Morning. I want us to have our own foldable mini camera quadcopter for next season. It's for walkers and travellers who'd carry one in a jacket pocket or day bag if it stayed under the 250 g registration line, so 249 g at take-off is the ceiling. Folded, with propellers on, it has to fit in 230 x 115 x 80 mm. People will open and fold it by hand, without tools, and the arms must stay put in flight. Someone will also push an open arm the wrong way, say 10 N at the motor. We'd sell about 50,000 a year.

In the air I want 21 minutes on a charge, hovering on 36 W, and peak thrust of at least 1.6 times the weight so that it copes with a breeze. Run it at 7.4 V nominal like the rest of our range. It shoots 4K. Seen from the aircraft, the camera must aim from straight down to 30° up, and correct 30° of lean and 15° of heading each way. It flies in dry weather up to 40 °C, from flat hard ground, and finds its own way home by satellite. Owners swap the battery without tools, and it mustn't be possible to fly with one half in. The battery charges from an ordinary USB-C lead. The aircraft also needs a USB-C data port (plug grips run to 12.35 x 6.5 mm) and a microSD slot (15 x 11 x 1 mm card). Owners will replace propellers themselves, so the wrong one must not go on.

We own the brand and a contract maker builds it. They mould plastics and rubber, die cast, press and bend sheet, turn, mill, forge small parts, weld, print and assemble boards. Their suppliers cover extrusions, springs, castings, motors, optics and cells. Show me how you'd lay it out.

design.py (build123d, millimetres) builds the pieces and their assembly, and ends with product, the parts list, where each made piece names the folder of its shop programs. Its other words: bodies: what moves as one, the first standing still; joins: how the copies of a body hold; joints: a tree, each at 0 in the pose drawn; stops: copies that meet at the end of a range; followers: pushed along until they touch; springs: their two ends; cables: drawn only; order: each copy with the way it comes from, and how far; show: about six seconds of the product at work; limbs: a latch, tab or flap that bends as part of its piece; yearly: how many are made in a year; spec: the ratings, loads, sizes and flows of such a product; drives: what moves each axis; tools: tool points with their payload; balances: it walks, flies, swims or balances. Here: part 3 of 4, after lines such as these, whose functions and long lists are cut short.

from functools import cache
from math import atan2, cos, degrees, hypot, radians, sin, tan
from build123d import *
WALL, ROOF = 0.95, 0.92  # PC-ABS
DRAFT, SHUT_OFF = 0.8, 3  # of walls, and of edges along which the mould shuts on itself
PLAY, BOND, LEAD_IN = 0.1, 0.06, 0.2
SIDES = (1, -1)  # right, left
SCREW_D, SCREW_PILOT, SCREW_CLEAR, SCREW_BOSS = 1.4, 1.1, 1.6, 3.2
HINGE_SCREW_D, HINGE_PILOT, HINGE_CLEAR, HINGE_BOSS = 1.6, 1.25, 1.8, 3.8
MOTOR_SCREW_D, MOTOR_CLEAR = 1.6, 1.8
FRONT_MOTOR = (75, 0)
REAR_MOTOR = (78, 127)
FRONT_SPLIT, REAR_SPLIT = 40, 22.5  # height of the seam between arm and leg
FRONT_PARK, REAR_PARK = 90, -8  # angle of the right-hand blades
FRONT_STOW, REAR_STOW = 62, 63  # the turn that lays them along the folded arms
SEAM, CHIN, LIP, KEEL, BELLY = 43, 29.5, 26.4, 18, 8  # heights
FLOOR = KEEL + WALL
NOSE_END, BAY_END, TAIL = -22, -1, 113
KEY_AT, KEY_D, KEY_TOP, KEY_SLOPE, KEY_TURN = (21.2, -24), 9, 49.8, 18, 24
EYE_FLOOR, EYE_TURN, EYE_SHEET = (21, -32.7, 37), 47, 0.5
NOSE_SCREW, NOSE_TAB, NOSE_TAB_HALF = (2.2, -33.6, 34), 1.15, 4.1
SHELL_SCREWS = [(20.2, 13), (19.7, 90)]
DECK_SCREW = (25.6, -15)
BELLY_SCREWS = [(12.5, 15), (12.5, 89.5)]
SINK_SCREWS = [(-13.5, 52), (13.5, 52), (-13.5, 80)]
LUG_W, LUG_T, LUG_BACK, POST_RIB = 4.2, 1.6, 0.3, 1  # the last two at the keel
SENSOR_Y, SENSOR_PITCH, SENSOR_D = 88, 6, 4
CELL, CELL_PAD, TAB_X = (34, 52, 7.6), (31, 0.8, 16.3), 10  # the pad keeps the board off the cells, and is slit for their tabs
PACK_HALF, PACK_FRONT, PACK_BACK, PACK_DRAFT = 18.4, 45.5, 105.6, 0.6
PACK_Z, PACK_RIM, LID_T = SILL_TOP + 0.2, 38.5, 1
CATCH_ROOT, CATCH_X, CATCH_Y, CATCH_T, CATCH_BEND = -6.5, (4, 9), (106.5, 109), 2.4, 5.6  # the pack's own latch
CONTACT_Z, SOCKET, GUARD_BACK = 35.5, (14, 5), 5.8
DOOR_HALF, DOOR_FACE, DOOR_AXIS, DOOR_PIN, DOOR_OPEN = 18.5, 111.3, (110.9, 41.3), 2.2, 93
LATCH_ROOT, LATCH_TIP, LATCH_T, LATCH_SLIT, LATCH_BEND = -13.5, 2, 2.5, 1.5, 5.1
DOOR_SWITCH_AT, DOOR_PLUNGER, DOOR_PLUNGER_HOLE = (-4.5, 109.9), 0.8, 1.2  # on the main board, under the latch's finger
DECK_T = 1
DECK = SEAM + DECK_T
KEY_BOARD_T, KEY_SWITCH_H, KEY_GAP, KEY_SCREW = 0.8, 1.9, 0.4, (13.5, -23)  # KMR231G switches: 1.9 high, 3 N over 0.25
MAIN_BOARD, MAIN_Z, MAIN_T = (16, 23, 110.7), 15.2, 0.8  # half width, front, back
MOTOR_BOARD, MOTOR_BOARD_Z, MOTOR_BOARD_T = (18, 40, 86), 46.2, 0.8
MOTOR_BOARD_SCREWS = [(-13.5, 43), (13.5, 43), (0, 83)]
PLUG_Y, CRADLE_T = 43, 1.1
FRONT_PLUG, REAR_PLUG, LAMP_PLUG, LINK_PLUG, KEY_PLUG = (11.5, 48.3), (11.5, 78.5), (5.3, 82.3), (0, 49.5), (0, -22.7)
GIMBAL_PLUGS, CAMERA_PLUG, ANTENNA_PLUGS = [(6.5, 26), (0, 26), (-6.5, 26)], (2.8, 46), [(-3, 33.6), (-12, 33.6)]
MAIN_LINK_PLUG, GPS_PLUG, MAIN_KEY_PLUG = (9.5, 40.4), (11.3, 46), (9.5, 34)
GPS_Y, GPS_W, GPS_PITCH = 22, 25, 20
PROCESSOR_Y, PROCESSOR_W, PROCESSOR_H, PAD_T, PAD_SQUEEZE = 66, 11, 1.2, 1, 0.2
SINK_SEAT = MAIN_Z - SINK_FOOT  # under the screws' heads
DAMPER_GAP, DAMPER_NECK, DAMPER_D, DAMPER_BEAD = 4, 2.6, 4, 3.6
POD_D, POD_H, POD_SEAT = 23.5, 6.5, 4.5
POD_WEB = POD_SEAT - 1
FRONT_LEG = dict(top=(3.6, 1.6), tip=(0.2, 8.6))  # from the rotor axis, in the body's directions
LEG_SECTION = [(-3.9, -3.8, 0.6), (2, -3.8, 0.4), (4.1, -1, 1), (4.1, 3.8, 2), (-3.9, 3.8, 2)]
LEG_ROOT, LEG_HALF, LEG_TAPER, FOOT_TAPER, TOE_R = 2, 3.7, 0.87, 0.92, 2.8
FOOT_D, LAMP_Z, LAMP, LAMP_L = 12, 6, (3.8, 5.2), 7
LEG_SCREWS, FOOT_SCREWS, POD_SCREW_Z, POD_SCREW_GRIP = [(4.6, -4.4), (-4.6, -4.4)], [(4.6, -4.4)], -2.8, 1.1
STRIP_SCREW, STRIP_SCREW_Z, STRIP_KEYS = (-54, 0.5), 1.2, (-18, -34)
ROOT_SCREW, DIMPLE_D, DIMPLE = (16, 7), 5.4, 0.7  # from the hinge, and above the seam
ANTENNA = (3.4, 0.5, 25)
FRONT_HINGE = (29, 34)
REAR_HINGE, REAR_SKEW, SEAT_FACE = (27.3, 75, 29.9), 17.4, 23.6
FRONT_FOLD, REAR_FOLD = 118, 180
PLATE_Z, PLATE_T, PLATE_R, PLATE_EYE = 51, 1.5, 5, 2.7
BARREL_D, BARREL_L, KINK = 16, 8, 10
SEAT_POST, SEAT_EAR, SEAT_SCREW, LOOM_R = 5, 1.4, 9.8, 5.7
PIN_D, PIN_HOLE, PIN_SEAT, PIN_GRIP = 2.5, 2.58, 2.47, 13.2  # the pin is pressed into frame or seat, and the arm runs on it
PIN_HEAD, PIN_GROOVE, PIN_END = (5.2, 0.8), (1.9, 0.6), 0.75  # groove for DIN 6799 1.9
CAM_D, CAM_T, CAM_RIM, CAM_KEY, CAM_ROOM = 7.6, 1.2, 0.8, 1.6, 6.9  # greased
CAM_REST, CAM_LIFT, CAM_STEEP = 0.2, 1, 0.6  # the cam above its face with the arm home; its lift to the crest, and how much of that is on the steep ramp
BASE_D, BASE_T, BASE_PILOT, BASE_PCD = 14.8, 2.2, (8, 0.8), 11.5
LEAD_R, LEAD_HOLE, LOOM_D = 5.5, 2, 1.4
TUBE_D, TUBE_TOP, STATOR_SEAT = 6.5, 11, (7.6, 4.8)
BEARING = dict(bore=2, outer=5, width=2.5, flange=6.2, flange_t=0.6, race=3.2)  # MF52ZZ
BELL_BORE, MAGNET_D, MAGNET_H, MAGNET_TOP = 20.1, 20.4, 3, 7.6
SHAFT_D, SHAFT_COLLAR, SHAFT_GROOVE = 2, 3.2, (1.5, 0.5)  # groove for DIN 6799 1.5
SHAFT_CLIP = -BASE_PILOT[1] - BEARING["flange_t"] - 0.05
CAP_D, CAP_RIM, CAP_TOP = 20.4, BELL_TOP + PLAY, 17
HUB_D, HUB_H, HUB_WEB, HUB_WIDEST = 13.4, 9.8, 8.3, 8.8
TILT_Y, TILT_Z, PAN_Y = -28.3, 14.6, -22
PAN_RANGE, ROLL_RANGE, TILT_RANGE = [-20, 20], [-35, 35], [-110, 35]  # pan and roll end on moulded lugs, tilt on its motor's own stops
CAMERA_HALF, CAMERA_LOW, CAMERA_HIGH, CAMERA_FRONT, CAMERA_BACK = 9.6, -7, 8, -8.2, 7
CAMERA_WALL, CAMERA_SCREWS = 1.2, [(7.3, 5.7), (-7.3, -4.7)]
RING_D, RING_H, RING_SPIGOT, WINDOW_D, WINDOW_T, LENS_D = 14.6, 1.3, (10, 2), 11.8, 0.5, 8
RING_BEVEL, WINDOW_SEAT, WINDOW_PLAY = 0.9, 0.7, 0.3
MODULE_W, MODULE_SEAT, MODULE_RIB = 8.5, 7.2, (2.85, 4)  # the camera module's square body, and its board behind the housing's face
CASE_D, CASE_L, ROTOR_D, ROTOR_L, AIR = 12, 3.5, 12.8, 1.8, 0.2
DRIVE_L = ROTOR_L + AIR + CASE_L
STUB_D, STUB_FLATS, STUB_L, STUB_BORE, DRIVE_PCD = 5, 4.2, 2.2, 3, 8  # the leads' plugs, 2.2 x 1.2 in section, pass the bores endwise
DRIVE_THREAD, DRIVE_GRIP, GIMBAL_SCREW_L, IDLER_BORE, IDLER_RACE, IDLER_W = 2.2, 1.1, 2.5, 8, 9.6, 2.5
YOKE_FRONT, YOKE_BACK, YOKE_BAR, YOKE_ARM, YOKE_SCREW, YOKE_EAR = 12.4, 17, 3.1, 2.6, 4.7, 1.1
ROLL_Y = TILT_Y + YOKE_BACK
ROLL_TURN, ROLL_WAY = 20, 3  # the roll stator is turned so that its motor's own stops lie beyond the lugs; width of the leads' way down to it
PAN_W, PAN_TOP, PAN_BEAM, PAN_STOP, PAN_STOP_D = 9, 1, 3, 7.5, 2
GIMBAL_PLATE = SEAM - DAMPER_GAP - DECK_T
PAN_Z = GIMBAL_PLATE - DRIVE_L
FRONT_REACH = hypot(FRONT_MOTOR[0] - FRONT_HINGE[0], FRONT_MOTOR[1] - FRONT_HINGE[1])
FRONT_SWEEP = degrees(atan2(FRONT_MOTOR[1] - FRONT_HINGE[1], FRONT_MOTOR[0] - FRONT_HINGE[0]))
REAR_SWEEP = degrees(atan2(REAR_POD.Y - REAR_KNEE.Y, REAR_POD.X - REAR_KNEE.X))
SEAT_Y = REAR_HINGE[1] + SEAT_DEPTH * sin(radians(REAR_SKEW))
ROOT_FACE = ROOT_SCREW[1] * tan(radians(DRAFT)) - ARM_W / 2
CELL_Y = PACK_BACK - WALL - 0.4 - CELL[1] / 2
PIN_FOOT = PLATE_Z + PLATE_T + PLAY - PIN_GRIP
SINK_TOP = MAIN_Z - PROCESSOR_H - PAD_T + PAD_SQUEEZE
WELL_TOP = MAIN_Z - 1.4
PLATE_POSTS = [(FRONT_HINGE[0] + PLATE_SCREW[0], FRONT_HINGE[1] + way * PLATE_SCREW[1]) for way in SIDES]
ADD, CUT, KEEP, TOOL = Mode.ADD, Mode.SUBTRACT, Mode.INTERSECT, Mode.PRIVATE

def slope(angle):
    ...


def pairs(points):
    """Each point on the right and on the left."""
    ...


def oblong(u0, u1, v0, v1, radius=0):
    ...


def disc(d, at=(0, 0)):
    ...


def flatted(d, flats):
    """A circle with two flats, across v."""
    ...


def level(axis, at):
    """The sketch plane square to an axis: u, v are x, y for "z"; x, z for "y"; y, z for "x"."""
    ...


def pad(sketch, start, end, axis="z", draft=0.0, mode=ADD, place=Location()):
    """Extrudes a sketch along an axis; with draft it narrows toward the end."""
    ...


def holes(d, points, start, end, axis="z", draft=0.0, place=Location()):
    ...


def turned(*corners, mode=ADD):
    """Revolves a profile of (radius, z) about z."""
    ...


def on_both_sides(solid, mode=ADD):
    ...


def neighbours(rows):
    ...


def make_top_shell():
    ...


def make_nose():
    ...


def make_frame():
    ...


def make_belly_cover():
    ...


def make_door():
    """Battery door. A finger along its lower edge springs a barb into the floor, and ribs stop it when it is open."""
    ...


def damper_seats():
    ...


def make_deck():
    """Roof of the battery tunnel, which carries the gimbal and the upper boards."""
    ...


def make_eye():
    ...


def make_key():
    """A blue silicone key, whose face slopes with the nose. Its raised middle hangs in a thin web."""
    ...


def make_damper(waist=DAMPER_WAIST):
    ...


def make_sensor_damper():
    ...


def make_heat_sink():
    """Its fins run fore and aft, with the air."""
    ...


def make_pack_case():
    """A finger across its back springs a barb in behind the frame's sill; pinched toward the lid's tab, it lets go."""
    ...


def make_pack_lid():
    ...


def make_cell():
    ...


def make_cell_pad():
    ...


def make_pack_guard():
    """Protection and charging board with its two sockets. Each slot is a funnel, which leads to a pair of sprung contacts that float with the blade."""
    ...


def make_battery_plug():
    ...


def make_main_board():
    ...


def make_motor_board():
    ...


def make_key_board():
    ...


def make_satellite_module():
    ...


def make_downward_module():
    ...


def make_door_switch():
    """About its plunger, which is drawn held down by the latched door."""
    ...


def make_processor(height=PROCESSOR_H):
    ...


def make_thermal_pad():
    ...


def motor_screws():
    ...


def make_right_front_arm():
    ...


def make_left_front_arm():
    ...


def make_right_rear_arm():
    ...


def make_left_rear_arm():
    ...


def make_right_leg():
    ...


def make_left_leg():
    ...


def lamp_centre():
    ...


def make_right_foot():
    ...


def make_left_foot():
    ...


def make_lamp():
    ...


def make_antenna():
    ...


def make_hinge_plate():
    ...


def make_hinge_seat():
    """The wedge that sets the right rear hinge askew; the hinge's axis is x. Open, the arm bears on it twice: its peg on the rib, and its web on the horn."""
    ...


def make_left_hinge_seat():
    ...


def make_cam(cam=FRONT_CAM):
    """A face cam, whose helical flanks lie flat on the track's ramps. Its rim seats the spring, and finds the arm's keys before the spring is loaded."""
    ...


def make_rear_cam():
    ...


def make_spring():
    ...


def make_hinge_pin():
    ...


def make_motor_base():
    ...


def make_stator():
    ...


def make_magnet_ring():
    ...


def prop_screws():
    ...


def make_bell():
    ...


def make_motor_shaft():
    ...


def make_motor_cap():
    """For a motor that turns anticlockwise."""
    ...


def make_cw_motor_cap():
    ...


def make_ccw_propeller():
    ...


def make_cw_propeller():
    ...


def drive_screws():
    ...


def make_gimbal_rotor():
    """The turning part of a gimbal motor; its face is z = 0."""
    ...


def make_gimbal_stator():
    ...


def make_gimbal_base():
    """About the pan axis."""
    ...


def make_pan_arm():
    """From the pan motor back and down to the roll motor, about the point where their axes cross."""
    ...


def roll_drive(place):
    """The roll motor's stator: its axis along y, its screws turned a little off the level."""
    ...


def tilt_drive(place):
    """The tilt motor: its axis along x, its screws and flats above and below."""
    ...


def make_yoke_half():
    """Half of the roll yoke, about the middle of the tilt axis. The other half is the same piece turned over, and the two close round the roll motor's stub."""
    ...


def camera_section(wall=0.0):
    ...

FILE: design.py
def camera_cup(end):
    """Half of the camera's housing, from the tilt axis to end. The halves close round the tilt motor's stub and the trunnion."""
    way = 1 if end > 0 else -1
    with BuildPart() as room:
        pad(camera_section(CAMERA_WALL), 0, end - way * CAMERA_WALL, "y", DRAFT)
        on_both_sides(pad(oblong(CAMERA_HALF - STUB_L, 2 * CAMERA_HALF, -STUB_D / 2 - 1, STUB_D / 2 + 1), 0, end, "y", -DRAFT, TOOL), CUT)
        for x, z in CAMERA_SCREWS:
            out = 1 if x > 0 else -1
            pad(oblong(x - out * 1.75, x + out * 5, z - out * 3, z + out * 5, 1.6), 0, end, "y", -DRAFT, CUT)
    with BuildPart() as part:
        pad(camera_section(), way * 0.03, end, "y", DRAFT)
        fillet(part.faces().sort_by(Axis.Y)[-1 if way > 0 else 0].edges(), 0.6)
        add(room.part, mode=CUT)
        pad(flatted(STUB_D + BOND, STUB_FLATS + BOND), 0, CAMERA_HALF, "x", mode=CUT)
        pad(disc(STUB_D + BOND), 0, -CAMERA_HALF, "x", mode=CUT)
    return part.part


def make_camera_front():
    with BuildPart() as part:
        add(camera_cup(CAMERA_FRONT))
        for way, wall in ((1, CAMERA_HIGH), (-1, CAMERA_LOW)):  # four ribs key the module's square body, and their ends seat its board
            on_both_sides(pad(oblong(*MODULE_RIB, way * (MODULE_W / 2 + 0.04), wall - way * 0.6), CAMERA_FRONT + MODULE_SEAT, CAMERA_FRONT + 1, "y", -0.6, TOOL))
        holes(RING_SPIGOT[0] + PLAY, [(0, 0)], CAMERA_FRONT, 0, "y")
        holes(SCREW_PILOT, CAMERA_SCREWS, 0, -4, "y")
    return part.part


def make_camera_back():
    with BuildPart() as part:
        add(camera_cup(CAMERA_BACK))
        with BuildSketch(level("y", CAMERA_BACK)), Locations((0, (CAMERA_LOW + CAMERA_HIGH) / 2)), GridLocations(2.2, 0, 5, 1):
            SlotOverall(11, 1, rotation=90)
        extrude(amount=-1)
        holes(SCREW_CLEAR, CAMERA_SCREWS, 0, CAMERA_BACK, "y")
    return part.part


def make_trunnion():
    with BuildPart() as part:
        turned((STUB_BORE / 2, -STUB_L), (STUB_D / 2, -STUB_L), (STUB_D / 2, 0), (ROTOR_D / 2, 0), (ROTOR_D / 2, ROTOR_L), (IDLER_BORE / 2 + 0.5, ROTOR_L), (IDLER_BORE / 2 + 0.5, ROTOR_L + AIR),
               (IDLER_BORE / 2 - 0.02, ROTOR_L + AIR), (IDLER_BORE / 2 - 0.02, DRIVE_L - 0.8), (IDLER_BORE / 2 - 0.3, DRIVE_L - 0.5), (IDLER_BORE / 2 - 1.3, DRIVE_L - 0.5), (IDLER_BORE / 2 - 1.4, 1.4), (STUB_BORE / 2 + 0.05, 1.4))
    return part.part


def make_lens_ring():
    """Its back lies on z = 0."""
    (spigot, depth), bore, recess = RING_SPIGOT, LENS_D / 2, (WINDOW_D + WINDOW_PLAY) / 2
    with BuildPart() as part:
        turned((bore, -depth), (spigot / 2, -depth), (spigot / 2, 0), (RING_D / 2, 0), (RING_D / 2, RING_H - RING_BEVEL), (RING_D / 2 - RING_BEVEL, RING_H), (recess, RING_H), (recess, WINDOW_SEAT), (bore, WINDOW_SEAT))
    return part.part


def make_window():
    with BuildPart() as part:
        pad(disc(WINDOW_D), 0, WINDOW_T)
    return part.part


def make_camera_module():
    with BuildPart() as part:
        pad(disc(LENS_D - 0.06), 0.5, -4.5)
        holes(4.5, [(0, 0)], 0.5, -0.1, draft=60)
        pad(oblong(-MODULE_W / 2, MODULE_W / 2, -MODULE_W / 2, MODULE_W / 2), -4.5, -MODULE_SEAT)
        pad(oblong(-5, 5, -5, 5, 1), -MODULE_SEAT, -8)
        pad(oblong(-3.5, 3.5, -1.3, 1.3), -8, -9)  # 20-way socket at 0.4 pitch
    return part.part


# ======== Standard parts


def make_ring(bore, outer, width):
    with BuildPart() as part:
        revolve(Plane.XZ * oblong(bore / 2, outer / 2, 0, width), Axis.Z)
    return part.part


def make_flanged_ring():
    """The outer ring of a rotor bearing with its shields; the flange lies on z = 0."""
    b = BEARING
    gap, land = b["race"] / 2 + 0.03, b["outer"] / 2 - 0.35
    with BuildPart() as part:
        turned((gap, 0.2), (land, 0.2), (land, 0), (b["flange"] / 2, 0), (b["flange"] / 2, b["flange_t"]), (b["outer"] / 2, b["flange_t"]), (b["outer"] / 2, b["width"]), (gap, b["width"]))
    return part.part


def make_clip(groove, outside, thickness):
    """DIN 6799, open toward +x."""
    with BuildPart() as part:
        with BuildSketch():
            Circle(outside / 2)
            Circle(groove / 2, mode=CUT)
            Polygon((0, -0.4 * groove), (outside, -0.6 * groove), (outside, 0.6 * groove), (0, 0.4 * groove), align=None, mode=CUT)
        extrude(amount=thickness)
    return part.part


def make_screw(d, length, head, head_h, point):
    """A cross-recessed pan head screw."""
    with BuildPart() as part:
        turned((0, -length), (max(d / 2 - point, 0.15), -length), (d / 2, point - length), (d / 2, 0), (head / 2, 0), (head / 2, 0.55 * head_h), (0.35 * head, head_h), (0, head_h))
        with BuildSketch(Plane.XY.offset(head_h)):
            for angle in (0, 90):
                Rectangle(0.55 * head, 0.14 * head, rotation=angle)
        extrude(amount=-0.6 * head_h, mode=CUT)
    return part.part


def make_tapping_screw(d, length):
    return make_screw(d, length, 1.9 * d, 0.83 * d, 0.8 * d)


# ======== Places


def heading(side, angle):
    """A turn about z on the right, or its mirror image on the left."""
    return Rot(0, 0, angle if side > 0 else 180 - angle)


def spot(place, *point):
    return [round(v, 3) for v in (place * Pos(*point)).position]


def toward(place, *way):
    return [round(v, 5) for v in (place * Pos(*way)).position - place.position]


def antenna_place(side):
    """Against the inside of the leg's front wall."""
    (top_x, top_y), (tip_x, tip_y) = FRONT_LEG["top"], FRONT_LEG["tip"]
    inner = LEG_SECTION[0][1] * (1 - 1.08 * WALL / LEG_HALF)
    top = Vector(side * (top_x - 0.4), FRONT_MOTOR[1] + top_y + inner, FRONT_SPLIT - LEG_ROOT)
    tip = Vector(side * (tip_x - 0.3), FRONT_MOTOR[1] + tip_y + inner + LEG_SECTION[0][1] * (LEG_TAPER - 1), 0)
    up = (top - tip).normalized()
    return Plane(top + Vector(side * FRONT_MOTOR[0], ANTENNA[1] + 0.08) - up * 6, x_dir=Vector(up.Z, 0, -up.X), z_dir=up).location


ARMS = ["front right", "front left", "rear right", "rear left"]
ARM_SIDES = SIDES * 2
SPINS = (-1, 1, 1, -1)
UPSIDE_DOWN = Rot(180, 0, 0)
PODS = [Pos(side * x, y, z) * heading(side, angle) for (x, y), z, angle in ((FRONT_MOTOR, FRONT_SPLIT, FRONT_SWEEP), (REAR_MOTOR, REAR_SPLIT, REAR_SWEEP - REAR_SKEW)) for side in SIDES]
MOTORS = [pod * Pos(0, 0, POD_SEAT) for pod in PODS]
ROTORS = [Pos(motor.position) * heading(side, park) for motor, side, park in zip(MOTORS, ARM_SIDES, (FRONT_PARK, FRONT_PARK, REAR_PARK, REAR_PARK))]
BEARINGS = [motor * end for motor in MOTORS for end in (Pos(0, 0, -BASE_PILOT[1] - BEARING["flange_t"]), Pos(0, 0, TUBE_TOP + BEARING["flange_t"]) * UPSIDE_DOWN)]
REAR_HINGES = [Pos(side * REAR_HINGE[0], *REAR_HINGE[1:]) * heading(side, -REAR_SKEW) for side in SIDES]
CAM_FACES = [Pos(side * FRONT_HINGE[0], FRONT_HINGE[1], SEAM) * heading(side, FRONT_SWEEP) for side in SIDES] + [hinge * Plane.YZ.location for hinge in REAR_HINGES]
PINS = [Pos(side * FRONT_HINGE[0], FRONT_HINGE[1], PIN_FOOT) * heading(side, -90) for side in SIDES] + [face * Pos(0, 0, PLAY + BARREL_L + PLAY / 2) * heading(side, 0) * UPSIDE_DOWN for face, side in zip(CAM_FACES[2:], SIDES)]
CAMS = [face * Pos(0, 0, CAM_REST) * Rot(0, 0, turn) for face, turn in zip(CAM_FACES, (0, 0, 90, 90))]
CAMERA = Pos(0, TILT_Y, TILT_Z)
LENS = CAMERA * level("y", CAMERA_FRONT).location
PAN_DRIVE, ROLL_DRIVE, TILT_DRIVE = Pos(0, PAN_Y, PAN_Z), roll_drive(Pos(0, ROLL_Y, TILT_Z)), tilt_drive(CAMERA)
YOKES = [CAMERA, CAMERA * Rot(0, 180, 0)]
IDLER = tilt_drive(YOKES[1])

if __name__ == "__main__":
    eye, key, damper, cell, lamp, antenna = make_eye(), make_key(), make_damper(), make_cell(), make_lamp(), make_antenna()
    sensor_damper, cw_cap = make_sensor_damper(), make_cw_motor_cap()
    cam, rear_cam, spring, pin, pin_clip = make_cam(), make_rear_cam(), make_spring(), make_hinge_pin(), make_clip(PIN_GROOVE[0], 4.5, 0.5)
    base, stator, magnets, bell, shaft, cap = make_motor_base(), make_stator(), make_magnet_ring(), make_bell(), make_motor_shaft(), make_motor_cap()
    outer_ring, inner_ring, shaft_clip = make_flanged_ring(), make_ring(BEARING["bore"], BEARING["race"], BEARING["width"]), make_clip(SHAFT_GROOVE[0], 4, 0.4)
    cw_propeller, ccw_propeller, sleeve = make_cw_propeller(), make_ccw_propeller(), make_ring(LOOM_D + PLAY, LEAD_HOLE - 0.04, BASE_T + 0.6)
    gimbal_rotor, gimbal_stator, yoke_half = make_gimbal_rotor(), make_gimbal_stator(), make_yoke_half()
    short_screw, middle_screw, long_screw, camera_screw, hinge_screw, plate_screw = (make_tapping_screw(*size) for size in ((SCREW_D, 4), (SCREW_D, 5), (SCREW_D, 6), (SCREW_D, 10), (HINGE_SCREW_D, 5), (HINGE_SCREW_D, 6)))
    motor_screw, propeller_screw = (make_screw(MOTOR_SCREW_D, length, 3.2, 1.3, 0.2) for length in (3, 12))
    gimbal_screw = make_screw(SCREW_D, GIMBAL_SCREW_L, 2.5, 0.6, 0.15)
    assembly = Compound(children=[
        Location() * make_frame(),  # Frame-1
        Location() * make_top_shell(),  # Top shell-1
        Location() * make_nose(),  # Nose-1
        Location() * make_belly_cover(),  # Belly cover-1
        Location() * make_door(),  # Battery door-1
        Location() * make_deck(),  # Deck-1
        *[Pos(side * EYE_FLOOR[0], *EYE_FLOOR[1:]) * heading(side, EYE_TURN) * level("y", -side * EYE_SHEET / 2).location * eye for side in SIDES],  # Nose insert
        *[Pos(side * KEY_AT[0], KEY_AT[1], DECK + KEY_BOARD_T) * Rot(0, 0, side * KEY_TURN) * key for side in SIDES],  # Key
        *[Pos(x, y, SEAM - DAMPER_GAP / 2) * damper for x, y in damper_seats()[0]],  # Damper
        *[Pos(x, y, DECK + DAMPER_GAP / 2) * sensor_damper for x, y in damper_seats()[1]],  # Sensor damper
        Pos(0, 0, MAIN_Z) * make_main_board(),  # Main board-1
        Pos(0, 0, MOTOR_BOARD_Z) * make_motor_board(),  # Motor board-1
        Pos(0, 0, DECK) * make_key_board(),  # Key board-1
        Pos(0, PROCESSOR_Y, MAIN_Z) * make_processor(),  # Video processor-1
        Pos(0, PROCESSOR_Y, SINK_TOP + PAD_T) * make_thermal_pad(),  # Thermal pad-1
        Location() * make_heat_sink(),  # Heat sink-1
        Pos(0, SENSOR_Y, MAIN_Z) * make_downward_module(),  # Downward sensor-1
        Pos(*DOOR_SWITCH_AT, MAIN_Z + MAIN_T) * make_door_switch(),  # Door switch-1
        Pos(0, GPS_Y, DECK + DAMPER_GAP) * make_satellite_module(),  # Satellite module-1
        Pos(0, PLUG_Y, MOTOR_BOARD_Z) * make_battery_plug(),  # Blade connector-1
        Location() * make_pack_case(),  # Pack case-1
        Location() * make_pack_lid(),  # Pack lid-1
        *[Pos(0, CELL_Y, PACK_Z + WALL + (k + 0.5) * CELL[2]) * cell for k in range(2)],  # Cell
        Pos(0, PACK_FRONT, CONTACT_Z) * make_pack_guard(),  # Protection module-1
        Pos(0, PACK_FRONT + GUARD_BACK, PACK_Z + WALL) * make_cell_pad(),  # Insulating pad-1
        PODS[0] * make_right_front_arm(),  # Front right arm-1
        PODS[1] * make_left_front_arm(),  # Front left arm-1
        REAR_HINGES[0] * make_right_rear_arm(),  # Rear right arm-1
        REAR_HINGES[1] * make_left_rear_arm(),  # Rear left arm-1
        PODS[0] * make_right_leg(),  # Front right leg-1
        PODS[1] * make_left_leg(),  # Front left leg-1
        PODS[2] * make_right_foot(),  # Rear right leg-1
        PODS[3] * make_left_foot(),  # Rear left leg-1
        *[antenna_place(side) * antenna for side in SIDES],  # Antenna
        *[pod * Pos(lamp_centre()) * Rot(side * 90, 0, 0) * Pos(0, 0, FOOT_D / 2 + PLAY) * lamp for pod, side in zip(PODS[2:], SIDES)],  # Lamp
        Pos(0, 0, PLATE_Z) * make_hinge_plate(),  # Hinge plate-1
        REAR_HINGES[0] * make_hinge_seat(),  # Hinge seat-1
        REAR_HINGES[1] * make_left_hinge_seat(),  # Left hinge seat-1
        *[place * cam for place in CAMS[:2]],  # Detent cam
        *[place * rear_cam for place in CAMS[2:]],  # Rear detent cam
        *[place * Pos(0, 0, CAM_T) * spring for place in CAMS],  # Hinge spring
        *[place * pin for place in PINS],  # Hinge pin
        *[place * Pos(0, 0, PIN_GRIP) * pin_clip for place in PINS],  # Pin clip
        *[motor * base for motor in MOTORS],  # Motor base
        *[motor * Pos(-LEAD_R, 0, 0) * sleeve for motor in MOTORS],  # Lead grommet
        *[motor * Pos(0, 0, STATOR_SEAT[1]) * stator for motor in MOTORS],  # Stator
        *[place * outer_ring for place in BEARINGS],  # Bearing outer ring
        *[place * inner_ring for place in BEARINGS],  # Bearing inner ring
        *[rotor * bell for rotor in ROTORS],  # Motor bell
        *[rotor * Pos(0, 0, MAGNET_TOP) * magnets for rotor in ROTORS],  # Magnet ring
        *[rotor * shaft for rotor in ROTORS],  # Motor shaft
        *[rotor * Pos(0, 0, SHAFT_CLIP - 0.4) * shaft_clip for rotor in ROTORS],  # Shaft clip
        *[rotor * cap for rotor, spin in zip(ROTORS, SPINS) if spin > 0],  # Motor cap
        *[rotor * cw_cap for rotor, spin in zip(ROTORS, SPINS) if spin < 0],  # Clockwise motor cap
        *[rotor * Pos(0, 0, CAP_TOP) * cw_propeller for rotor, spin in zip(ROTORS, SPINS) if spin < 0],  # Clockwise propeller
        *[rotor * Pos(0, 0, CAP_TOP) * ccw_propeller for rotor, spin in zip(ROTORS, SPINS) if spin > 0],  # Anticlockwise propeller
        Pos(0, PAN_Y, GIMBAL_PLATE) * make_gimbal_base(),  # Gimbal base-1
        Pos(0, PAN_Y, TILT_Z) * make_pan_arm(),  # Pan arm-1
        *[place * yoke_half for place in YOKES],  # Yoke half
        *[place * gimbal_stator for place in (PAN_DRIVE, ROLL_DRIVE, TILT_DRIVE)],  # Gimbal stator
        *[place * gimbal_rotor for place in (PAN_DRIVE, ROLL_DRIVE * Rot(0, 0, 90 - ROLL_TURN), TILT_DRIVE)],  # Gimbal rotor
        IDLER * make_trunnion(),  # Trunnion-1
        IDLER * Pos(0, 0, DRIVE_L - CASE_L) * make_ring(IDLER_RACE + 0.06, CASE_D, IDLER_W),  # Idler outer ring-1
        IDLER * Pos(0, 0, DRIVE_L - CASE_L) * make_ring(IDLER_BORE, IDLER_RACE, IDLER_W),  # Idler inner ring-1
        CAMERA * make_camera_front(),  # Camera front-1
        CAMERA * make_camera_back(),  # Camera back-1
        LENS * make_lens_ring(),  # Lens ring-1
        LENS * Pos(0, 0, WINDOW_SEAT) * make_window(),  # Lens window-1
        LENS * make_camera_module(),  # Camera module-1
        *[pod * Pos(x, side * y, POD_SCREW_Z - POD_SCREW_GRIP) * UPSIDE_DOWN * middle_screw for pod, side in zip(PODS, SIDES) for x, y in LEG_SCREWS],  # Leg screw
        *[pod * Pos(x, side * y, POD_SCREW_Z - POD_SCREW_GRIP) * UPSIDE_DOWN * middle_screw for pod, side in zip(PODS[2:], SIDES) for x, y in FOOT_SCREWS],  # Leg screw
        *[pod * Pos(ROOT_SCREW[0] - FRONT_REACH, side * (ROOT_FACE + DIMPLE), ROOT_SCREW[1]) * Rot(side * 90, 0, 0) * short_screw for pod, side in zip(PODS, SIDES)],  # Root screw
        *[pod * Pos(STRIP_SCREW[0], side * STRIP_SCREW[1], STRIP_SCREW_Z - POD_SCREW_GRIP) * UPSIDE_DOWN * short_screw for pod, side in zip(PODS[2:], SIDES)],  # Root screw
        *[Pos(x, y + NOSE_TAB, z) * Rot(-90, 0, 0) * short_screw for x, y, z in pairs([NOSE_SCREW])],  # Nose screw
        *[Pos(x, y, DECK) * short_screw for x, y in pairs([DECK_SCREW])],  # Deck screw
        *[Pos(x, y, MOTOR_BOARD_Z + MOTOR_BOARD_T) * short_screw for x, y in MOTOR_BOARD_SCREWS],  # Board screw
        *[Pos(x, y, DECK + KEY_BOARD_T) * short_screw for x, y in pairs([KEY_SCREW])],  # Board screw
        *[place * Pos(YOKE_EAR, (YOKE_FRONT + YOKE_BACK) / 2, YOKE_SCREW) * Rot(0, 90, 0) * short_screw for place in YOKES],  # Yoke screw
        *[Pos(x, y, SEAM - LUG_T) * UPSIDE_DOWN * long_screw for x, y in pairs(SHELL_SCREWS)],  # Shell screw
        *[Pos(x, y, WELL_TOP) * UPSIDE_DOWN * middle_screw for x, y in pairs(BELLY_SCREWS)],  # Belly screw
        *[Pos(x, y, SINK_SEAT) * UPSIDE_DOWN * middle_screw for x, y in SINK_SCREWS],  # Sink screw
        *[CAMERA * Pos(x, CAMERA_BACK, z) * Rot(-90, 0, 0) * camera_screw for x, z in CAMERA_SCREWS],  # Camera screw
        *[Pos(x, y, PLATE_Z + PLATE_T) * plate_screw for x, y in pairs(PLATE_POSTS)],  # Plate screw
        *[Pos(side * (SEAT_FACE + SEAT_EAR), SEAT_Y, REAR_HINGE[2] + way * SEAT_SCREW) * Rot(0, side * 90, 0) * hinge_screw for side in SIDES for way in SIDES],  # Seat screw
        *[pod * Pos(x, y, POD_WEB) * UPSIDE_DOWN * motor_screw for pod in PODS for x, y in motor_screws()],  # Motor screw
        *[rotor * Pos(x, y, CAP_TOP + HUB_WEB) * propeller_screw for rotor in ROTORS for x, y in prop_screws()],  # Propeller screw
        *[place * Pos(x, y, DRIVE_L + grip) * gimbal_screw for place, grip in ((PAN_DRIVE, DECK_T), (ROLL_DRIVE, DRIVE_GRIP), (TILT_DRIVE, DRIVE_GRIP)) for x, y in drive_screws()],  # Gimbal screw
        *[PAN_DRIVE * Pos(x, y, -PAN_TOP - (y + ROTOR_D / 2) * slope(0.6)) * UPSIDE_DOWN * gimbal_screw for x, y in drive_screws()],  # Gimbal screw
    ])


# ======== The product


def copies(name, *numbers):
    return [f"{name}-{n}" for n in numbers]


def put(names, way=None, travel=30):
    names = [names] if isinstance(names, str) else names
    return {"put": names, "from": list(way), "travel": travel} if way else {"put": names}


def made(folder, material, finish):
    return {"folder": folder, "material": material, "finish": finish}


def bought(name, material, finish, grams, **more):
    return {"bought": name, "material": material, "finish": finish, "grams": grams, **more}


def drive_threads(start, end):
    return [{"male": False, "d": SCREW_D, "pitch": 0.3, "from": [x, y, start], "to": [x, y, end]} for x, y in drive_screws()]


UP, DOWN, AFT, AHEAD, RIGHT, LEFT = (0, 0, 1), (0, 0, -1), (0, 1, 0), (0, -1, 0), (1, 0, 0), (-1, 0, 0)
WHITE, GREY, BLACK = "#ecebe8 plastic", "#9b9b99 plastic", "#1f2327 plastic"
ROTOR_MOTOR = "frameless brushless outrunner motor, stator 17.6 x 2.5, 12N14P, N42SH magnets, 2050 rpm/V, 7.4 V 3 A"
GIMBAL_MOTOR = "brushless gimbal motor 12 x 5.5 with bearings, Hall angle sensors, 3 mm hollow shaft, plugged lead and end stops 145 degrees apart, 7.4 V 0.4 A"
ROTOR_BEARING, IDLER_BEARING = "flanged ball bearing MF52ZZ 2 x 5 x 2.5", "ball bearing MR128 8 x 12 x 2.5"
PROPELLERS = ["Clockwise propeller-1", "Anticlockwise propeller-1", "Anticlockwise propeller-2", "Clockwise propeller-2"]
CAPS = ["Clockwise motor cap-1", "Motor cap-1", "Motor cap-2", "Clockwise motor cap-2"]
CAM_COPIES, TRACKS = [*copies("Detent cam", 1, 2), *copies("Rear detent cam", 1, 2)], ["Frame-1", "Frame-1", "Hinge seat-1", "Left hinge seat-1"]
ARM_COPIES, LEG_COPIES = ([f"{arm.capitalize()} {what}-1" for arm in ARMS] for what in ("arm", "leg"))

pieces = {
    "Frame": made("frame", "PA6-GF30", GREY),
    "Top shell": made("top_shell", "PC-ABS", WHITE),
    "Nose": made("nose", "PC-ABS", WHITE),
    "Belly cover": made("belly_cover", "PC-ABS", GREY),
    "Battery door": made("battery_door", "PC-ABS", GREY),
    "Deck": made("deck", "PC-ABS", BLACK),
    "Nose insert": made("nose_insert", "PC", "#060607 plastic"),
    "Key": made("key", "silicone", "#1487cf rubber"),
    "Damper": made("damper", "silicone", "black rubber"),
    "Sensor damper": made("sensor_damper", "silicone", "black rubber"),
    "Main board": made("main_board", "FR4", "#17301f plastic"),
    "Motor board": made("motor_board", "FR4", "#17301f plastic"),
    "Key board": made("key_board", "FR4", "#17301f plastic"),
    "Heat sink": made("heat_sink", "aluminium 6063-T6", "black anodised aluminium"),
    "Pack case": made("pack_case", "PC-ABS V0", "#6d6f70 plastic"),
    "Pack lid": made("pack_lid", "PC-ABS V0", "#6d6f70 plastic"),
    **{f"{arm.capitalize()} arm": made(f"{arm} arm".replace(" ", "_"), "PA6-GF30", GREY) for arm in ARMS},
    **{f"{arm.capitalize()} leg": made(f"{arm} leg".replace(" ", "_"), "PC-ABS", GREY) for arm in ARMS},
    "Hinge plate": made("hinge_plate", "aluminium 7075-T6", "aluminium"),
    "Hinge seat": made("hinge_seat", "PA6-GF30", GREY),
    "Left hinge seat": made("left_hinge_seat", "PA6-GF30", GREY),
    "Detent cam": made("detent_cam", "acetal (POM)", BLACK),
    "Rear detent cam": made("rear_detent_cam", "acetal (POM)", BLACK),
    "Hinge spring": made("hinge_spring", "stainless steel 304", "stainless steel"),
    "Hinge pin": made("hinge_pin", "stainless steel 420", "stainless steel"),
    "Motor base": made("motor_base", "aluminium 6061-T6", "black anodised aluminium"),
    "Motor bell": made("motor_bell", "aluminium 6061-T6", "aluminium"),
    "Motor shaft": made("motor_shaft", "stainless steel 420", "stainless steel"),
    "Motor cap": made("motor_cap", "PA6-GF30", BLACK),
    "Clockwise motor cap": made("clockwise_motor_cap", "PA6-GF30", BLACK),
    "Clockwise propeller": made("clockwise_propeller", "PA6-GF30", BLACK),
    "Anticlockwise propeller": made("anticlockwise_propeller", "PA6-GF30", BLACK),
    "Gimbal base": made("gimbal_base", "PA6-GF30", BLACK),
    "Pan arm": made("pan_arm", "PA6-GF30", "#3c3d3e plastic"),
    "Yoke half": made("yoke_half", "PA6-GF30", GREY),
    "Trunnion": made("trunnion", "PC-ABS", "#c4c4c2 plastic"),
    "Camera front": made("camera_front", "PC-ABS", GREY),
    "Camera back": made("camera_back", "PC-ABS", GREY),
    "Lens ring": made("lens_ring", "aluminium 6061-T6", "aluminium"),
    "Lens window": bought("coated cover glass 11.8 x 0.5", "glass", "#1b2430 plastic", 0.14),
    "Camera module": bought("4K camera module with 83 degree lens and inertial sensor, 3.3 V 0.4 W", "plastic", BLACK, 1.1),
    "Video processor": bought("4K video processor with stacked memory and core regulator, BGA 11 x 11, 3.3 V 2 W", "plastic", BLACK, 0.3),
    "Thermal pad": bought("soft thermal pad 11 x 11 x 1", "silicone", "#3aa5dc rubber", 0.3),
    "Downward sensor": bought("optical flow and infrared range sensor module, 3.3 V 0.1 W", "plastic", BLACK, 0.6),
    "Door switch": bought("push detector switch 3 x 2.3 x 1.9 with 0.8 mm plunger, works at 3.45 above the board, 0.3 N", "plastic", BLACK, 0.03),
    "Satellite module": bought("GNSS module 25 x 25 with 15 x 15 x 4 ceramic patch, compass and six-axis inertial sensor, 3.3 V 0.1 W", "ceramic", "#d9c3ad plastic", 4.9),
    "Blade connector": bought("battery blade connector, 6 ways at 2 mm, 7 A a blade", "plastic", BLACK, 1.2),
    "Cell": bought("lithium polymer pouch cell 763452, 3.7 V 1900 mAh 8 C", "aluminium", "aluminium", 27),
    "Protection module": bought("2S battery protection and balancing module with USB-C charger, fuel gauge, fuse, thermistor and blade socket with floating contacts, 7.4 V 15 A", "FR4", "#17301f plastic", 2.2),
    "Insulating pad": bought("self-adhesive insulating foam pad 31 x 16.3 x 0.8", "foam", "black rubber", 0.03),
    "Antenna": bought("printed dipole antenna strip 2.4 and 5.8 GHz with coaxial lead", "FR4", BLACK, 0.1),
    "Lamp": bought("oval blue LED 5.2 x 3.8, 3 V 10 mA, with leads", "plastic", "#3fa6dd plastic", 0.12),
    "Lead grommet": bought("silicone cable sleeve 1.5 x 2 x 2.8", "silicone", "black rubber", 0.005),
    "Stator": bought(ROTOR_MOTOR, "electrical steel", "copper", 3.6),
    "Magnet ring": bought(ROTOR_MOTOR, "steel", "steel", 1.45),
    "Bearing outer ring": bought(ROTOR_BEARING, "bearing steel", "steel", 0.13),
    "Bearing inner ring": bought(ROTOR_BEARING, "bearing steel", "steel", 0.07),
    "Idler outer ring": bought(IDLER_BEARING, "bearing steel", "steel", 0.6),
    "Idler inner ring": bought(IDLER_BEARING, "bearing steel", "steel", 0.4),
    "Gimbal stator": bought(GIMBAL_MOTOR, "aluminium", "black anodised aluminium", 1.3, threads=drive_threads(DRIVE_L, DRIVE_L - DRIVE_THREAD)),
    "Gimbal rotor": bought(GIMBAL_MOTOR, "aluminium", "aluminium", 0.8, threads=drive_threads(0, ROTOR_L)),
    "Gimbal screw": bought("cross-recessed precision screw M1.4x2.5", "stainless steel", "blackened steel", 0.05, threads=[{"male": True, "d": SCREW_D, "pitch": 0.3, "from": [0, 0, 0], "to": [0, 0, -GIMBAL_SCREW_L]}]),
    **{f"{use} screw": {"bought": "TAPPING 1.4x4"} for use in ("Root", "Nose", "Deck", "Board", "Yoke")},
    **{f"{use} screw": {"bought": "TAPPING 1.4x5"} for use in ("Leg", "Belly", "Sink")},
    "Shell screw": {"bought": "TAPPING 1.4x6"},
    "Seat screw": {"bought": "TAPPING 1.6x5"},
    "Plate screw": {"bought": "TAPPING 1.6x6"},
    "Camera screw": {"bought": "TAPPING 1.4x10"},
    "Motor screw": {"bought": "ISO7045 M1.6x3"},
    "Propeller screw": {"bought": "ISO7045 M1.6x12"},
    "Pin clip": {"bought": "DIN6799 1.9"},
    "Shaft clip": {"bought": "DIN6799 1.5"},
}

bodies = {
    "airframe": ["Frame-1"],
    "pan arm": ["Pan arm-1", "Gimbal rotor-1", "Gimbal stator-2", *copies("Gimbal screw", 3, 4, 7, 8)],
    "yoke": [*copies("Yoke half", 1, 2), *copies("Yoke screw", 1, 2), "Gimbal rotor-2", "Gimbal stator-3", *copies("Gimbal screw", 5, 6), "Idler outer ring-1"],
    "camera": ["Camera front-1", "Camera back-1", *copies("Camera screw", 1, 2), "Gimbal rotor-3", "Trunnion-1", "Idler inner ring-1", "Lens ring-1", "Lens window-1", "Camera module-1"],
    "door": ["Battery door-1"],
    "battery": ["Pack case-1", "Pack lid-1", *copies("Cell", 1, 2), "Protection module-1", "Insulating pad-1"],
}
joins = [
    *[[insert, "Nose-1", "glue"] for insert in copies("Nose insert", 1, 2)],
    *[[damper, plate, "snap"] for name, load in (("Damper", "Gimbal base-1"), ("Sensor damper", "Satellite module-1")) for damper in copies(name, 1, 2, 3, 4) for plate in ("Deck-1", load)],
    ["Video processor-1", "Main board-1", "solder"], ["Downward sensor-1", "Main board-1", "solder"], ["Door switch-1", "Main board-1", "solder"], ["Blade connector-1", "Motor board-1", "solder"], ["Thermal pad-1", "Heat sink-1", "glue"],
    ["Cell-1", "Pack case-1", "glue"], ["Cell-2", "Cell-1", "glue"], ["Protection module-1", "Pack case-1", "glue"], ["Insulating pad-1", "Protection module-1", "glue"],
    ["Pack lid-1", "Pack case-1", "weld"],
    ["Lens ring-1", "Camera front-1", "glue"], ["Lens window-1", "Lens ring-1", "glue"], ["Camera module-1", "Lens ring-1", "glue"],
    ["Gimbal rotor-3", "Camera front-1", "glue"], ["Trunnion-1", "Camera front-1", "glue"], ["Gimbal rotor-2", "Yoke half-1", "glue"],
    ["Idler inner ring-1", "Trunnion-1", "glue"], ["Idler outer ring-1", "Yoke half-2", "glue"],
]
joints = [
    {"name": "pan", "type": "hinge", "on": "airframe", "moves": "pan arm", "at": spot(PAN_DRIVE, 0, 0, 0), "axis": UP, "range": PAN_RANGE},
    {"name": "roll", "type": "hinge", "on": "pan arm", "moves": "yoke", "at": spot(ROLL_DRIVE, 0, 0, 0), "axis": AFT, "range": ROLL_RANGE},
    {"name": "tilt", "type": "hinge", "on": "yoke", "moves": "camera", "at": spot(CAMERA, 0, 0, 0), "axis": LEFT, "range": TILT_RANGE},
    {"name": "door", "type": "hinge", "on": "airframe", "moves": "door", "at": [0, *DOOR_AXIS], "axis": RIGHT, "range": [0, DOOR_OPEN], "after": {"door latch": LATCH_BEND}, "holds_by": ["Battery door-1", "Frame-1"]},
    {"name": "battery", "type": "slide", "on": "airframe", "moves": "battery", "at": [0, PACK_FRONT, CONTACT_Z], "axis": AFT, "range": [0, 70], "comes_out": True, "after": {"door": DOOR_OPEN, "pack latch": CATCH_BEND},
     "holds_by": ["Pack case-1", "Frame-1"]},
]
stops = [{"joint": "door", "at": 0, "between": ["Battery door-1", "Frame-1"]}, {"joint": "door", "at": DOOR_OPEN, "between": ["Battery door-1", "Top shell-1"]},
         {"joint": "battery", "at": 0, "between": ["Pack case-1", "Frame-1"]},
         *({"joint": "pan", "at": end, "between": ["Pan arm-1", "Gimbal base-1"]} for end in PAN_RANGE),
         *({"joint": "roll", "at": end, "between": [half, "Pan arm-1"]} for end, half in zip(ROLL_RANGE, copies("Yoke half", 1, 2)))]
drives = [{"joint": joint, "by": [f"Gimbal stator-{n}", f"Gimbal rotor-{n}"], "rated": 0.002, "peak": 0.004, "speed": 100} for n, joint in enumerate(("pan", "roll", "tilt"), 1)]
followers, springs, arm_groups = [], [], []

for n, (arm, side, pod, face, pin_place, rotor) in enumerate(zip(ARMS, ARM_SIDES, PODS, CAM_FACES, PINS, ROTORS), 1):
    front, two = n <= 2, (2 * n - 1, 2 * n)
    arm_copy, leg_copy, cam_copy, spring_copy = ARM_COPIES[n - 1], LEG_COPIES[n - 1], CAM_COPIES[n - 1], f"Hinge spring-{n}"
    leg_screws = copies("Leg screw", *(two if front else [n + 2]))
    in_leg = f"Antenna-{n}" if front else f"Lamp-{n - 2}"
    track = TRACKS[n - 1]
    stop = "Hinge plate-1" if front else track
    fold, axis, inward = FRONT_FOLD if front else REAR_FOLD, toward(face, *UP), toward(face, *DOWN)
    bodies[f"{arm} arm"] = [arm_copy, leg_copy, in_leg, spring_copy, *leg_screws, f"Root screw-{n}", f"Motor base-{n}", f"Lead grommet-{n}", f"Stator-{n}", *copies("Bearing outer ring", *two), *copies("Motor screw", *two)]
    bodies[f"{arm} cam"] = [cam_copy]
    bodies[f"{arm} rotor"] = [f"Motor bell-{n}", f"Magnet ring-{n}", f"Motor shaft-{n}", f"Shaft clip-{n}", CAPS[n - 1], PROPELLERS[n - 1], *copies("Bearing inner ring", *two), *copies("Propeller screw", *two)]
    joins += [[in_leg, leg_copy, "glue"], [f"Stator-{n}", f"Motor base-{n}", "glue"], [f"Magnet ring-{n}", f"Motor bell-{n}", "glue"], [f"Motor shaft-{n}", f"Motor bell-{n}", "press"],
              [f"Lead grommet-{n}", f"Motor base-{n}", "glue"], [f"Shaft clip-{n}", f"Motor shaft-{n}", "snap"], [f"Pin clip-{n}", f"Hinge pin-{n}", "snap"],
              [f"Hinge pin-{n}", track, "press"], [CAPS[n - 1], f"Motor bell-{n}", "glue"],
              *[[f"Bearing outer ring-{k}", f"Motor base-{n}", "press"] for k in two],
              *[[f"Bearing inner ring-{k}", f"Motor shaft-{n}", "press"] for k in two]]
    first = {f"{ARMS[n + 1]} rotor": side * REAR_STOW, f"{ARMS[n + 1]} fold": REAR_FOLD, f"{arm} rotor": side * FRONT_STOW} if front else {f"{arm} rotor": side * REAR_STOW}
    joints += [
        {"name": f"{arm} fold", "type": "hinge", "on": "airframe", "moves": f"{arm} arm", "at": spot(face, 0, 0, 0), "axis": axis if (side > 0) == front else inward, "range": [0, fold],
         "holds_by": [cam_copy, track], "after": first, "lifted": True},
        {"name": f"{arm} detent", "type": "slide", "on": f"{arm} arm", "moves": f"{arm} cam", "at": spot(face, 0, 0, 0), "axis": axis, "range": [0, CAM_LIFT]},
        {"name": f"{arm} rotor", "type": "hinge", "on": f"{arm} arm", "moves": f"{arm} rotor", "at": spot(rotor, 0, 0, 0), "axis": UP},
    ]
    stops += [{"joint": f"{arm} fold", "at": end, "between": [arm_copy, stop]} for end in (0, fold)]
    followers.append({"joint": f"{arm} detent", "between": [cam_copy, track], "toward": -1})
    springs.append({"copy": spring_copy, "from": [f"{arm} cam", spot(face, 0, 0, CAM_REST + CAM_T)], "to": [f"{arm} arm", spot(face, 0, 0, CAM_ROOM)]})
    drives.append({"joint": f"{arm} rotor", "by": [f"Stator-{n}", f"Magnet ring-{n}"], "rated": 0.008, "peak": 0.013, "speed": 70800})  # 3 A give 11,800 rpm and 1.1 N, 1.8 times the weight; hovering takes 8,700 rpm and 0.6 N
    arm_groups += [
        {"group": f"{arm} bell", "steps": [put(f"Motor bell-{n}"), put(f"Magnet ring-{n}", DOWN), put(f"Motor shaft-{n}", DOWN)]},
        {"group": f"{arm} motor", "steps": [put(f"Motor base-{n}"), *[put([f"Bearing outer ring-{k}", f"Bearing inner ring-{k}"], way) for k, way in zip(two, (DOWN, UP))],
                                            put(f"Lead grommet-{n}", UP), put(f"Stator-{n}", UP), put(f"@{arm} bell", UP), put(f"Shaft clip-{n}", toward(rotor, *LEFT))]},
        {"group": f"{arm} leg", "steps": [put(leg_copy), put(in_leg, toward(antenna_place(side), *UP) if front else toward(pod, 0, -side, 0), 45)]},
        {"group": f"{arm} limb", "steps": [put(arm_copy), put(f"@{arm} motor", UP), put(copies("Motor screw", *two), DOWN), put(f"@{arm} leg", DOWN), put(leg_screws, DOWN, 45),
                                           put(f"Root screw-{n}", toward(pod, 0, -side, 0) if front else DOWN),
                                           *([] if front else [put(f"Hinge pin-{n}", axis), put(spring_copy, inward), put(cam_copy, inward), put(track, inward), put(f"Pin clip-{n}", toward(pin_place, *LEFT))])]},
    ]

order = [
    put("Frame-1"),
    *arm_groups,
    put("@rear right limb", RIGHT), put(copies("Seat screw", 1, 2), RIGHT), put("@rear left limb", LEFT), put(copies("Seat screw", 3, 4), LEFT),
    {"group": "face", "steps": [put("Nose-1"), put(copies("Nose insert", 1, 2), AHEAD)]},
    put("@face", AHEAD), put(copies("Nose screw", 1, 2), AFT, 15),
    {"group": "motor board", "steps": [put("Motor board-1"), put("Blade connector-1", DOWN)]},
    {"group": "upper deck", "steps": [put("Deck-1"), put(copies("Damper", 1, 2, 3, 4), DOWN), put(copies("Sensor damper", 1, 2, 3, 4), UP), put("Satellite module-1", UP),
                                      put("@motor board", UP), put("Key board-1", UP), put(copies("Board screw", 1, 2, 3, 4, 5), UP)]},
    put("@upper deck", UP), put(copies("Deck screw", 1, 2), UP),
    # The pressed pins pilot cams, springs, arms and plate, and the plate's screws draw the springs down
    put(copies("Hinge pin", 1, 2), DOWN), put(CAM_COPIES[:2], UP), put(copies("Hinge spring", 1, 2), UP),
    put("@front right limb", UP, 60), put("@front left limb", UP, 60), put("Hinge plate-1", UP), put(copies("Plate screw", 1, 2, 3, 4), UP),
    put("Pin clip-1", toward(PINS[0], *LEFT), 12), put("Pin clip-2", toward(PINS[1], *LEFT), 12),
    {"group": "idler", "steps": [put("Trunnion-1"), put(["Idler outer ring-1", "Idler inner ring-1"], LEFT)]},
    {"group": "camera in its yoke", "steps": [
        put("Camera front-1"), put("Lens ring-1", AHEAD), put("Lens window-1", AHEAD), put("Camera module-1", AFT), put(["Gimbal rotor-3", "Gimbal stator-3"], RIGHT), put("@idler", LEFT),
        put("Camera back-1", AFT), put(copies("Camera screw", 1, 2), AFT), put("Yoke half-1", RIGHT), put(copies("Gimbal screw", 5, 6), RIGHT),
        put(["Gimbal rotor-2", "Gimbal stator-2"], AFT), put("Yoke half-2", LEFT), put("Yoke screw-1", RIGHT), put("Yoke screw-2", LEFT)]},
    {"group": "gimbal", "steps": [put("Pan arm-1"), put(["Gimbal rotor-1", "Gimbal stator-1"], UP), put(copies("Gimbal screw", 7, 8), DOWN), put("Gimbal base-1", UP), put(copies("Gimbal screw", 1, 2), UP),
                                  put("@camera in its yoke", AHEAD), put(copies("Gimbal screw", 3, 4), AFT)]},
    put("@gimbal", DOWN, 45),
    {"group": "guard", "steps": [put("Protection module-1"), put("Insulating pad-1", AFT)]},
    {"group": "pack", "steps": [put("Pack case-1"), put("Cell-1", UP), put("Cell-2", UP), put("@guard", UP), put("Pack lid-1", UP)]},
    put("@pack", AFT, 80),
    {**put("Battery door-1", UP), "turn": {"at": [0, *DOOR_AXIS], "axis": RIGHT, "angle": 60}},
    put(copies("Key", 1, 2), UP), put("Top shell-1", UP), put(copies("Shell screw", 1, 2, 3, 4), DOWN, 40),
    {"group": "main board", "steps": [put("Main board-1"), put(["Video processor-1", "Downward sensor-1"], DOWN), put("Door switch-1", UP)]},
    {"group": "heat sink", "steps": [put("Heat sink-1"), put("Thermal pad-1", UP)]},
    # The leads hang through the floor ahead of the main board, and are plugged into its underside once it is screwed down
    put("@main board", DOWN), put("@heat sink", DOWN), put(copies("Sink screw", 1, 2, 3), DOWN), put("Belly cover-1", DOWN), put(copies("Belly screw", 1, 2, 3, 4), DOWN),
    put(CAPS, UP), put(PROPELLERS, UP), put(copies("Propeller screw", *range(1, 9)), UP),
]


def cable(d, finish, *runs, aside=0.0, turn=0.0):
    """A cable along runs of (body, place, side, points); side mirrors the points across y. A core of a loom lies aside of this line."""
    points = [(body, Vector(spot(place, x, side * y, z))) for body, place, side, way in runs for x, y, z in way]
    through, across = [], Vector(1, 1, 1)
    for (_, before), (body, at), (_, after) in neighbours(points):
        along = (after - before).normalized()
        across = (across - along * across.dot(along)).normalized()
        through.append([body, list(at + across.rotate(Axis((0, 0, 0), along), turn) * aside), list(along)])
    return {"d": d, "finish": finish, "through": through}


def loom(cores, d, finish, *runs):
    """So many cores side by side, d across together."""
    core = round(0.97 * d / (1 + 1 / sin(radians(180 / cores))), 2)
    return [cable(core, finish, *runs, aside=(d - core) / 2, turn=360 * k / cores) for k in range(cores)]


def bundle(rings, *runs):
    """Fine cores packed in rings round a middle one: 7 with one ring, 19 with two."""
    return [cable(FINE_CORE, "black plastic", *runs, aside=ring * FINE_CORE, turn=60 * k / max(ring, 1)) for ring in range(rings + 1) for k in range(max(6 * ring, 1))]


def under_board(lane, plug, low):
    """Down past the main board's front edge at x = lane, and aft at the height low to a socket on its underside."""
    front = MAIN_BOARD[1]
    run = [(lane, front + 2.5, low), ((lane + 2 * plug[0]) / 3, plug[1] - 3.5, low)] if plug[1] > front + 8 else [((lane + plug[0]) / 2, front, low)]
    return [(lane, front - 1.8, FLOOR), (lane, front - 1.8, MAIN_Z), *run, (*plug, MAIN_PLUG_Z)]


def rolling_loop(arm, hinge, side, radius):
    """A lead's way through a rear barrel: over the cam's boss by the outer wall, and back by the seat. The bend rolls on round the boss as the arm folds, so no length is drawn."""
    outer, inner = LOOP_STRANDS

    def at(x, angle):
        return x, radius * cos(radians(angle)), radius * sin(radians(angle))

    return ((f"{arm} arm", hinge, side, [at(outer, 40), at(outer, 70), at(outer, LOOP_BEND - 20), at(outer - 0.7, LOOP_BEND - 6)]),
            ("airframe", hinge, side, [at((outer + inner) / 2, LOOP_BEND), at(inner + 0.7, LOOP_BEND - 6), at(inner, LOOP_BEND - 20), at(inner, 65), at(inner, 28), at(0, 7)]))


def in_body(side, *points):
    return "airframe", Location(), 1, [(side * x, y, z) for x, y, z in points]


# Supply and signals
# Pack 7.4 V, 15 A at most: cells, protection module with its fuse and gauge, blade connector, motor board. Taken out, it is charged at 1 A through its own USB-C socket.
#   Rotor motors: 3 A peak each, from MOSFET bridges (15 A) with their shunts and controllers U1 to U4 on the motor board, by three-core looms to its plugs J1 to J4.
#   Foot lamps: 10 mA each, from the motor board's U3 and U4, by two-core leads to its plugs D1 and D2. They also show the charge.
#   Main board: 7.4 V, 1.7 A, and the motor commands, by the five-core link from the motor board's J5.
#   Gimbal motors: 0.4 A peak each, from drivers U4 to U6 (1.3 A) on the main board, each by its own seven-core lead to J9 to J11, which brings back its Hall signals.
# 3.3 V, 1 A, from the main board's converter: controller, barometer, radio, card, downward sensor, camera (19 fine coaxial cores to J1)
#   and the damped satellite module with the flight's inertial sensor (nine cores to J3).
# 3.3 V, 0.6 A, from the second converter: video processor. Once its thermistor passes 65 C, the controller holds it to 1.3 W for the rest of the flight, and past 70 C shuts it off, as it may on the ground.
# Keys, by a four-core lead: the power key starts the first converter, which the controller then holds on until the next long press; the other key is return home.
# There is no stop button: on a stick command or a stall the controller's RUN line cuts the motor controllers' supply and puts the gimbal drivers to sleep.
# The door switch, on the main board, lets the rotors start only while the latched door holds it down. In flight the controller ignores it.
MOTOR_PLUG_Z, MAIN_PLUG_Z, FINE_CORE = MOTOR_BOARD_Z + MOTOR_BOARD_T + 0.8, MAIN_Z - 0.8, 0.22
LOOP_STRANDS, LOOP_BEND = (5.9, 1.3), 125  # along the rear hinge and round it: 22 mm of loop for the 19 that the fold takes up
FROM_STATOR = [(-LEAD_R, 0, POD_SEAT + STATOR_SEAT[1] - 0.8), (-LEAD_R, 0, POD_SEAT), (-7.3, 0, 1.3), (-11.5, 0, 1), (-18, 0, 3.5)]
# A front fold winds 13 mm of lead onto its knuckle. Both leads slide there freely, out of service loops in the body that hold over 20 mm to spare.
MOTOR_LOOP = [(14, 37.2, 48.3), (8.5, 42, 49.6), (5, 50, 52.5), (5.5, 58, 55), (10.5, 60.5, 54.5), (13, 55, 51.5)]
ANTENNA_LOOP = [(19.4, 34, 41), (16, 33, 36), (12.5, 24, 35), (12.5, 12, 33), (12.5, 7, 27), (12, 13, 23)]
cables = []
for arm, side, pod, face, plug in zip(ARMS, SIDES, PODS, CAM_FACES, ANTENNA_PLUGS):
    cables += [
        *loom(3, LOOM_D, "black rubber", (f"{arm} arm", pod, side, [*FROM_STATOR, (-32, 0.4, 10.6), (-41, 0.6, 11.2), (-47, -0.3, 7.7)]), (f"{arm} arm", face, side, [(6.3, -3.5, 4.3), (3.6, -5.4, 4.3)]),
              ("airframe", face, side, [(-0.5, -6.3, 4.3), (-4, -5.6, 4.3)]), in_body(side, (18.4, 35.4, 47.6), *MOTOR_LOOP, (*FRONT_PLUG, MOTOR_PLUG_Z))),
        cable(0.8, "black rubber", (f"{arm} arm", antenna_place(side), 1, [(0, 0.45, -1), (0, 0.5, 2)]),
              (f"{arm} arm", pod, side, [(-2, 2, -1.6), (-8, 1.6, 0), (-12, 1.6, 1), (-18, 1.8, 2.4), (-41, 2.1, 5.4), (-46, 0.7, 5.4)]), (f"{arm} arm", face, side, [(6.3, -3, 2.4), (3.6, -5.4, 2.4)]),
              ("airframe", face, side, [(-0.5, -6.3, 2.4), (-4, -5.6, 2.2)]), in_body(side, *ANTENNA_LOOP), in_body(1, *under_board(side * 8.3, plug, 9.8))),
    ]
for arm, side, pod, hinge in zip(ARMS[2:], SIDES, PODS[2:], REAR_HINGES):
    hole = SEAT_Y + LOOM_R
    lamp_back = lamp_centre() + Vector(0, LAMP_L - FOOT_D / 2 - PLAY)
    cables += [
        *loom(3, LOOM_D, "black rubber", (f"{arm} arm", pod, side, [*FROM_STATOR, (-34, -1, 7.6), (-54, -1.95, 8)]), (f"{arm} arm", hinge, side, [(4.8, 10, 1.2)]), *rolling_loop(arm, hinge, side, 6.3),
              in_body(side, (22.8, hole + 0.2, 30.6), (20.7, hole - 0.2, 35), (20.5, hole - 0.6, 44.5), (17, hole - 1.4, 48.4), (*REAR_PLUG, MOTOR_PLUG_Z))),
        *loom(2, 0.7, "blue rubber", (f"{arm} arm", pod, side, [tuple(lamp_back), (lamp_back.X + 1, 2.8, lamp_back.Z + 3), (-5.5, 2, -5), (-8, 1.7, 0), (-12, 1.6, 1), (-18, 1.5, 2.4), (-40, -0.8, 5), (-54, -2, 6)]),
              (f"{arm} arm", hinge, side, [(4.8, 10, -0.4), (5.5, 6.4, 1.2)]), *rolling_loop(arm, hinge, side, 5.25),
              in_body(side, (22.6, hole - 0.4, 29.3), (20.8, hole + 1.4, 33), (20.6, hole + 2, 44), (17.6, hole + 2, 48), (10, hole + 2, 48), (*LAMP_PLUG, MOTOR_PLUG_Z))),
    ]


def gimbal_way(x, lane, plug, motors):
    """From a socket to the gimbal's base and through so many motors' shafts. The leads lie side by side, each at its x."""
    to_base = in_body(1, *under_board(lane, plug, 12.6)[::-1], ((lane + x) / 2, 16, 23), (x, BAY_END + 2, 29), (x, -7, 38.5), (x, -14, 40.8), (x, PAN_Y + 2.4, 40.8), (x, PAN_Y, GIMBAL_PLATE))
    through_pan = [(x, PAN_Y, PAN_Z - STUB_L + 0.3), (x, PAN_Y + 2.5, PAN_Z - 4.2), (x, ROLL_Y + 2, PAN_Z - 4), (x, ROLL_Y + 6, 24), (x, ROLL_Y + 6.5, TILT_Z + 6)]
    through_roll = [(x, ROLL_Y + 6.5, TILT_Z + 2), (x, ROLL_Y + 4.4, TILT_Z), (x, ROLL_Y - STUB_L + 0.4, TILT_Z)]
    return [to_base, *(("pan arm", Location(), 1, way) for way in (through_pan, through_roll)[:motors])]


ALONG_YOKE = [(2.6, 13.4, 0), (12.2, 13.4, 0), (15, 10.5, 0), (15.2, 7, 0)]
IN_CAMERA = [(-12.5, 0, 0), (-7.4, 0, 0), (-4.5, 2, 0), (-1, 4.6, 0), (1.8, 3.4, 0), (0.6, 0.8, 0)]  # the loop takes the tilt's twist
cables += [
    *bundle(1, *gimbal_way(3.4, 4, GIMBAL_PLUGS[0], 0)),  # pan motor
    *bundle(1, *gimbal_way(0.95, 1, GIMBAL_PLUGS[1], 1), ("pan arm", Pos(0, ROLL_Y, TILT_Z), 1, [(0.95, DRIVE_L + 0.1, 3.5)])),  # roll motor
    *bundle(1, *gimbal_way(0.25, -5, GIMBAL_PLUGS[2], 2), ("yoke", YOKES[0], 1, [*ALONG_YOKE, (15.5, 5.4, 0), (CAMERA_HALF + DRIVE_L + 0.3, 3, 0)])),  # tilt motor
    *bundle(2, *gimbal_way(-0.65, -2.4, CAMERA_PLUG, 2), ("yoke", YOKES[1], 1, [*ALONG_YOKE, (15.05, 2.2, 0)]), ("camera", CAMERA, 1, IN_CAMERA)),  # camera
    *loom(5, 1.7, "red rubber", in_body(1, (*LINK_PLUG, MOTOR_PLUG_Z), (0, PLUG_Y, 49.8), (0, 38, 46), (1, 36, 32), (9, 25, 23.5), *under_board(10.2, MAIN_LINK_PLUG, 11.4))),
    *loom(9, 1, "white rubber", in_body(1, (0, GPS_Y + 12, DECK + DAMPER_GAP - 1), (2.4, 37, 44.5), (4, 34, 36), (6, 24, 26), *under_board(6.6, GPS_PLUG, 11.2))),
    *loom(4, 0.9, "white rubber", in_body(1, (*KEY_PLUG, DECK + KEY_BOARD_T + 0.6), (2, -16, 45.6), (6, -6, 45.2), (9, 4, 39), (10.5, 18, 27), *under_board(12, MAIN_KEY_PLUG, 12.6))),
    *[cable(0.3, "nickel", ("battery", Pos(side * TAB_X, 0, PACK_Z + WALL + (k + 0.5) * CELL[2]), 1, [(0, CELL_Y - CELL[1] / 2, 0), (0, PACK_FRONT + GUARD_BACK, 0)])) for k in range(2) for side in SIDES],  # cell tabs
]


def spun(turns):
    return {f"{arm} rotor": spin * 360 * turns for arm, spin in zip(ARMS, SPINS)}
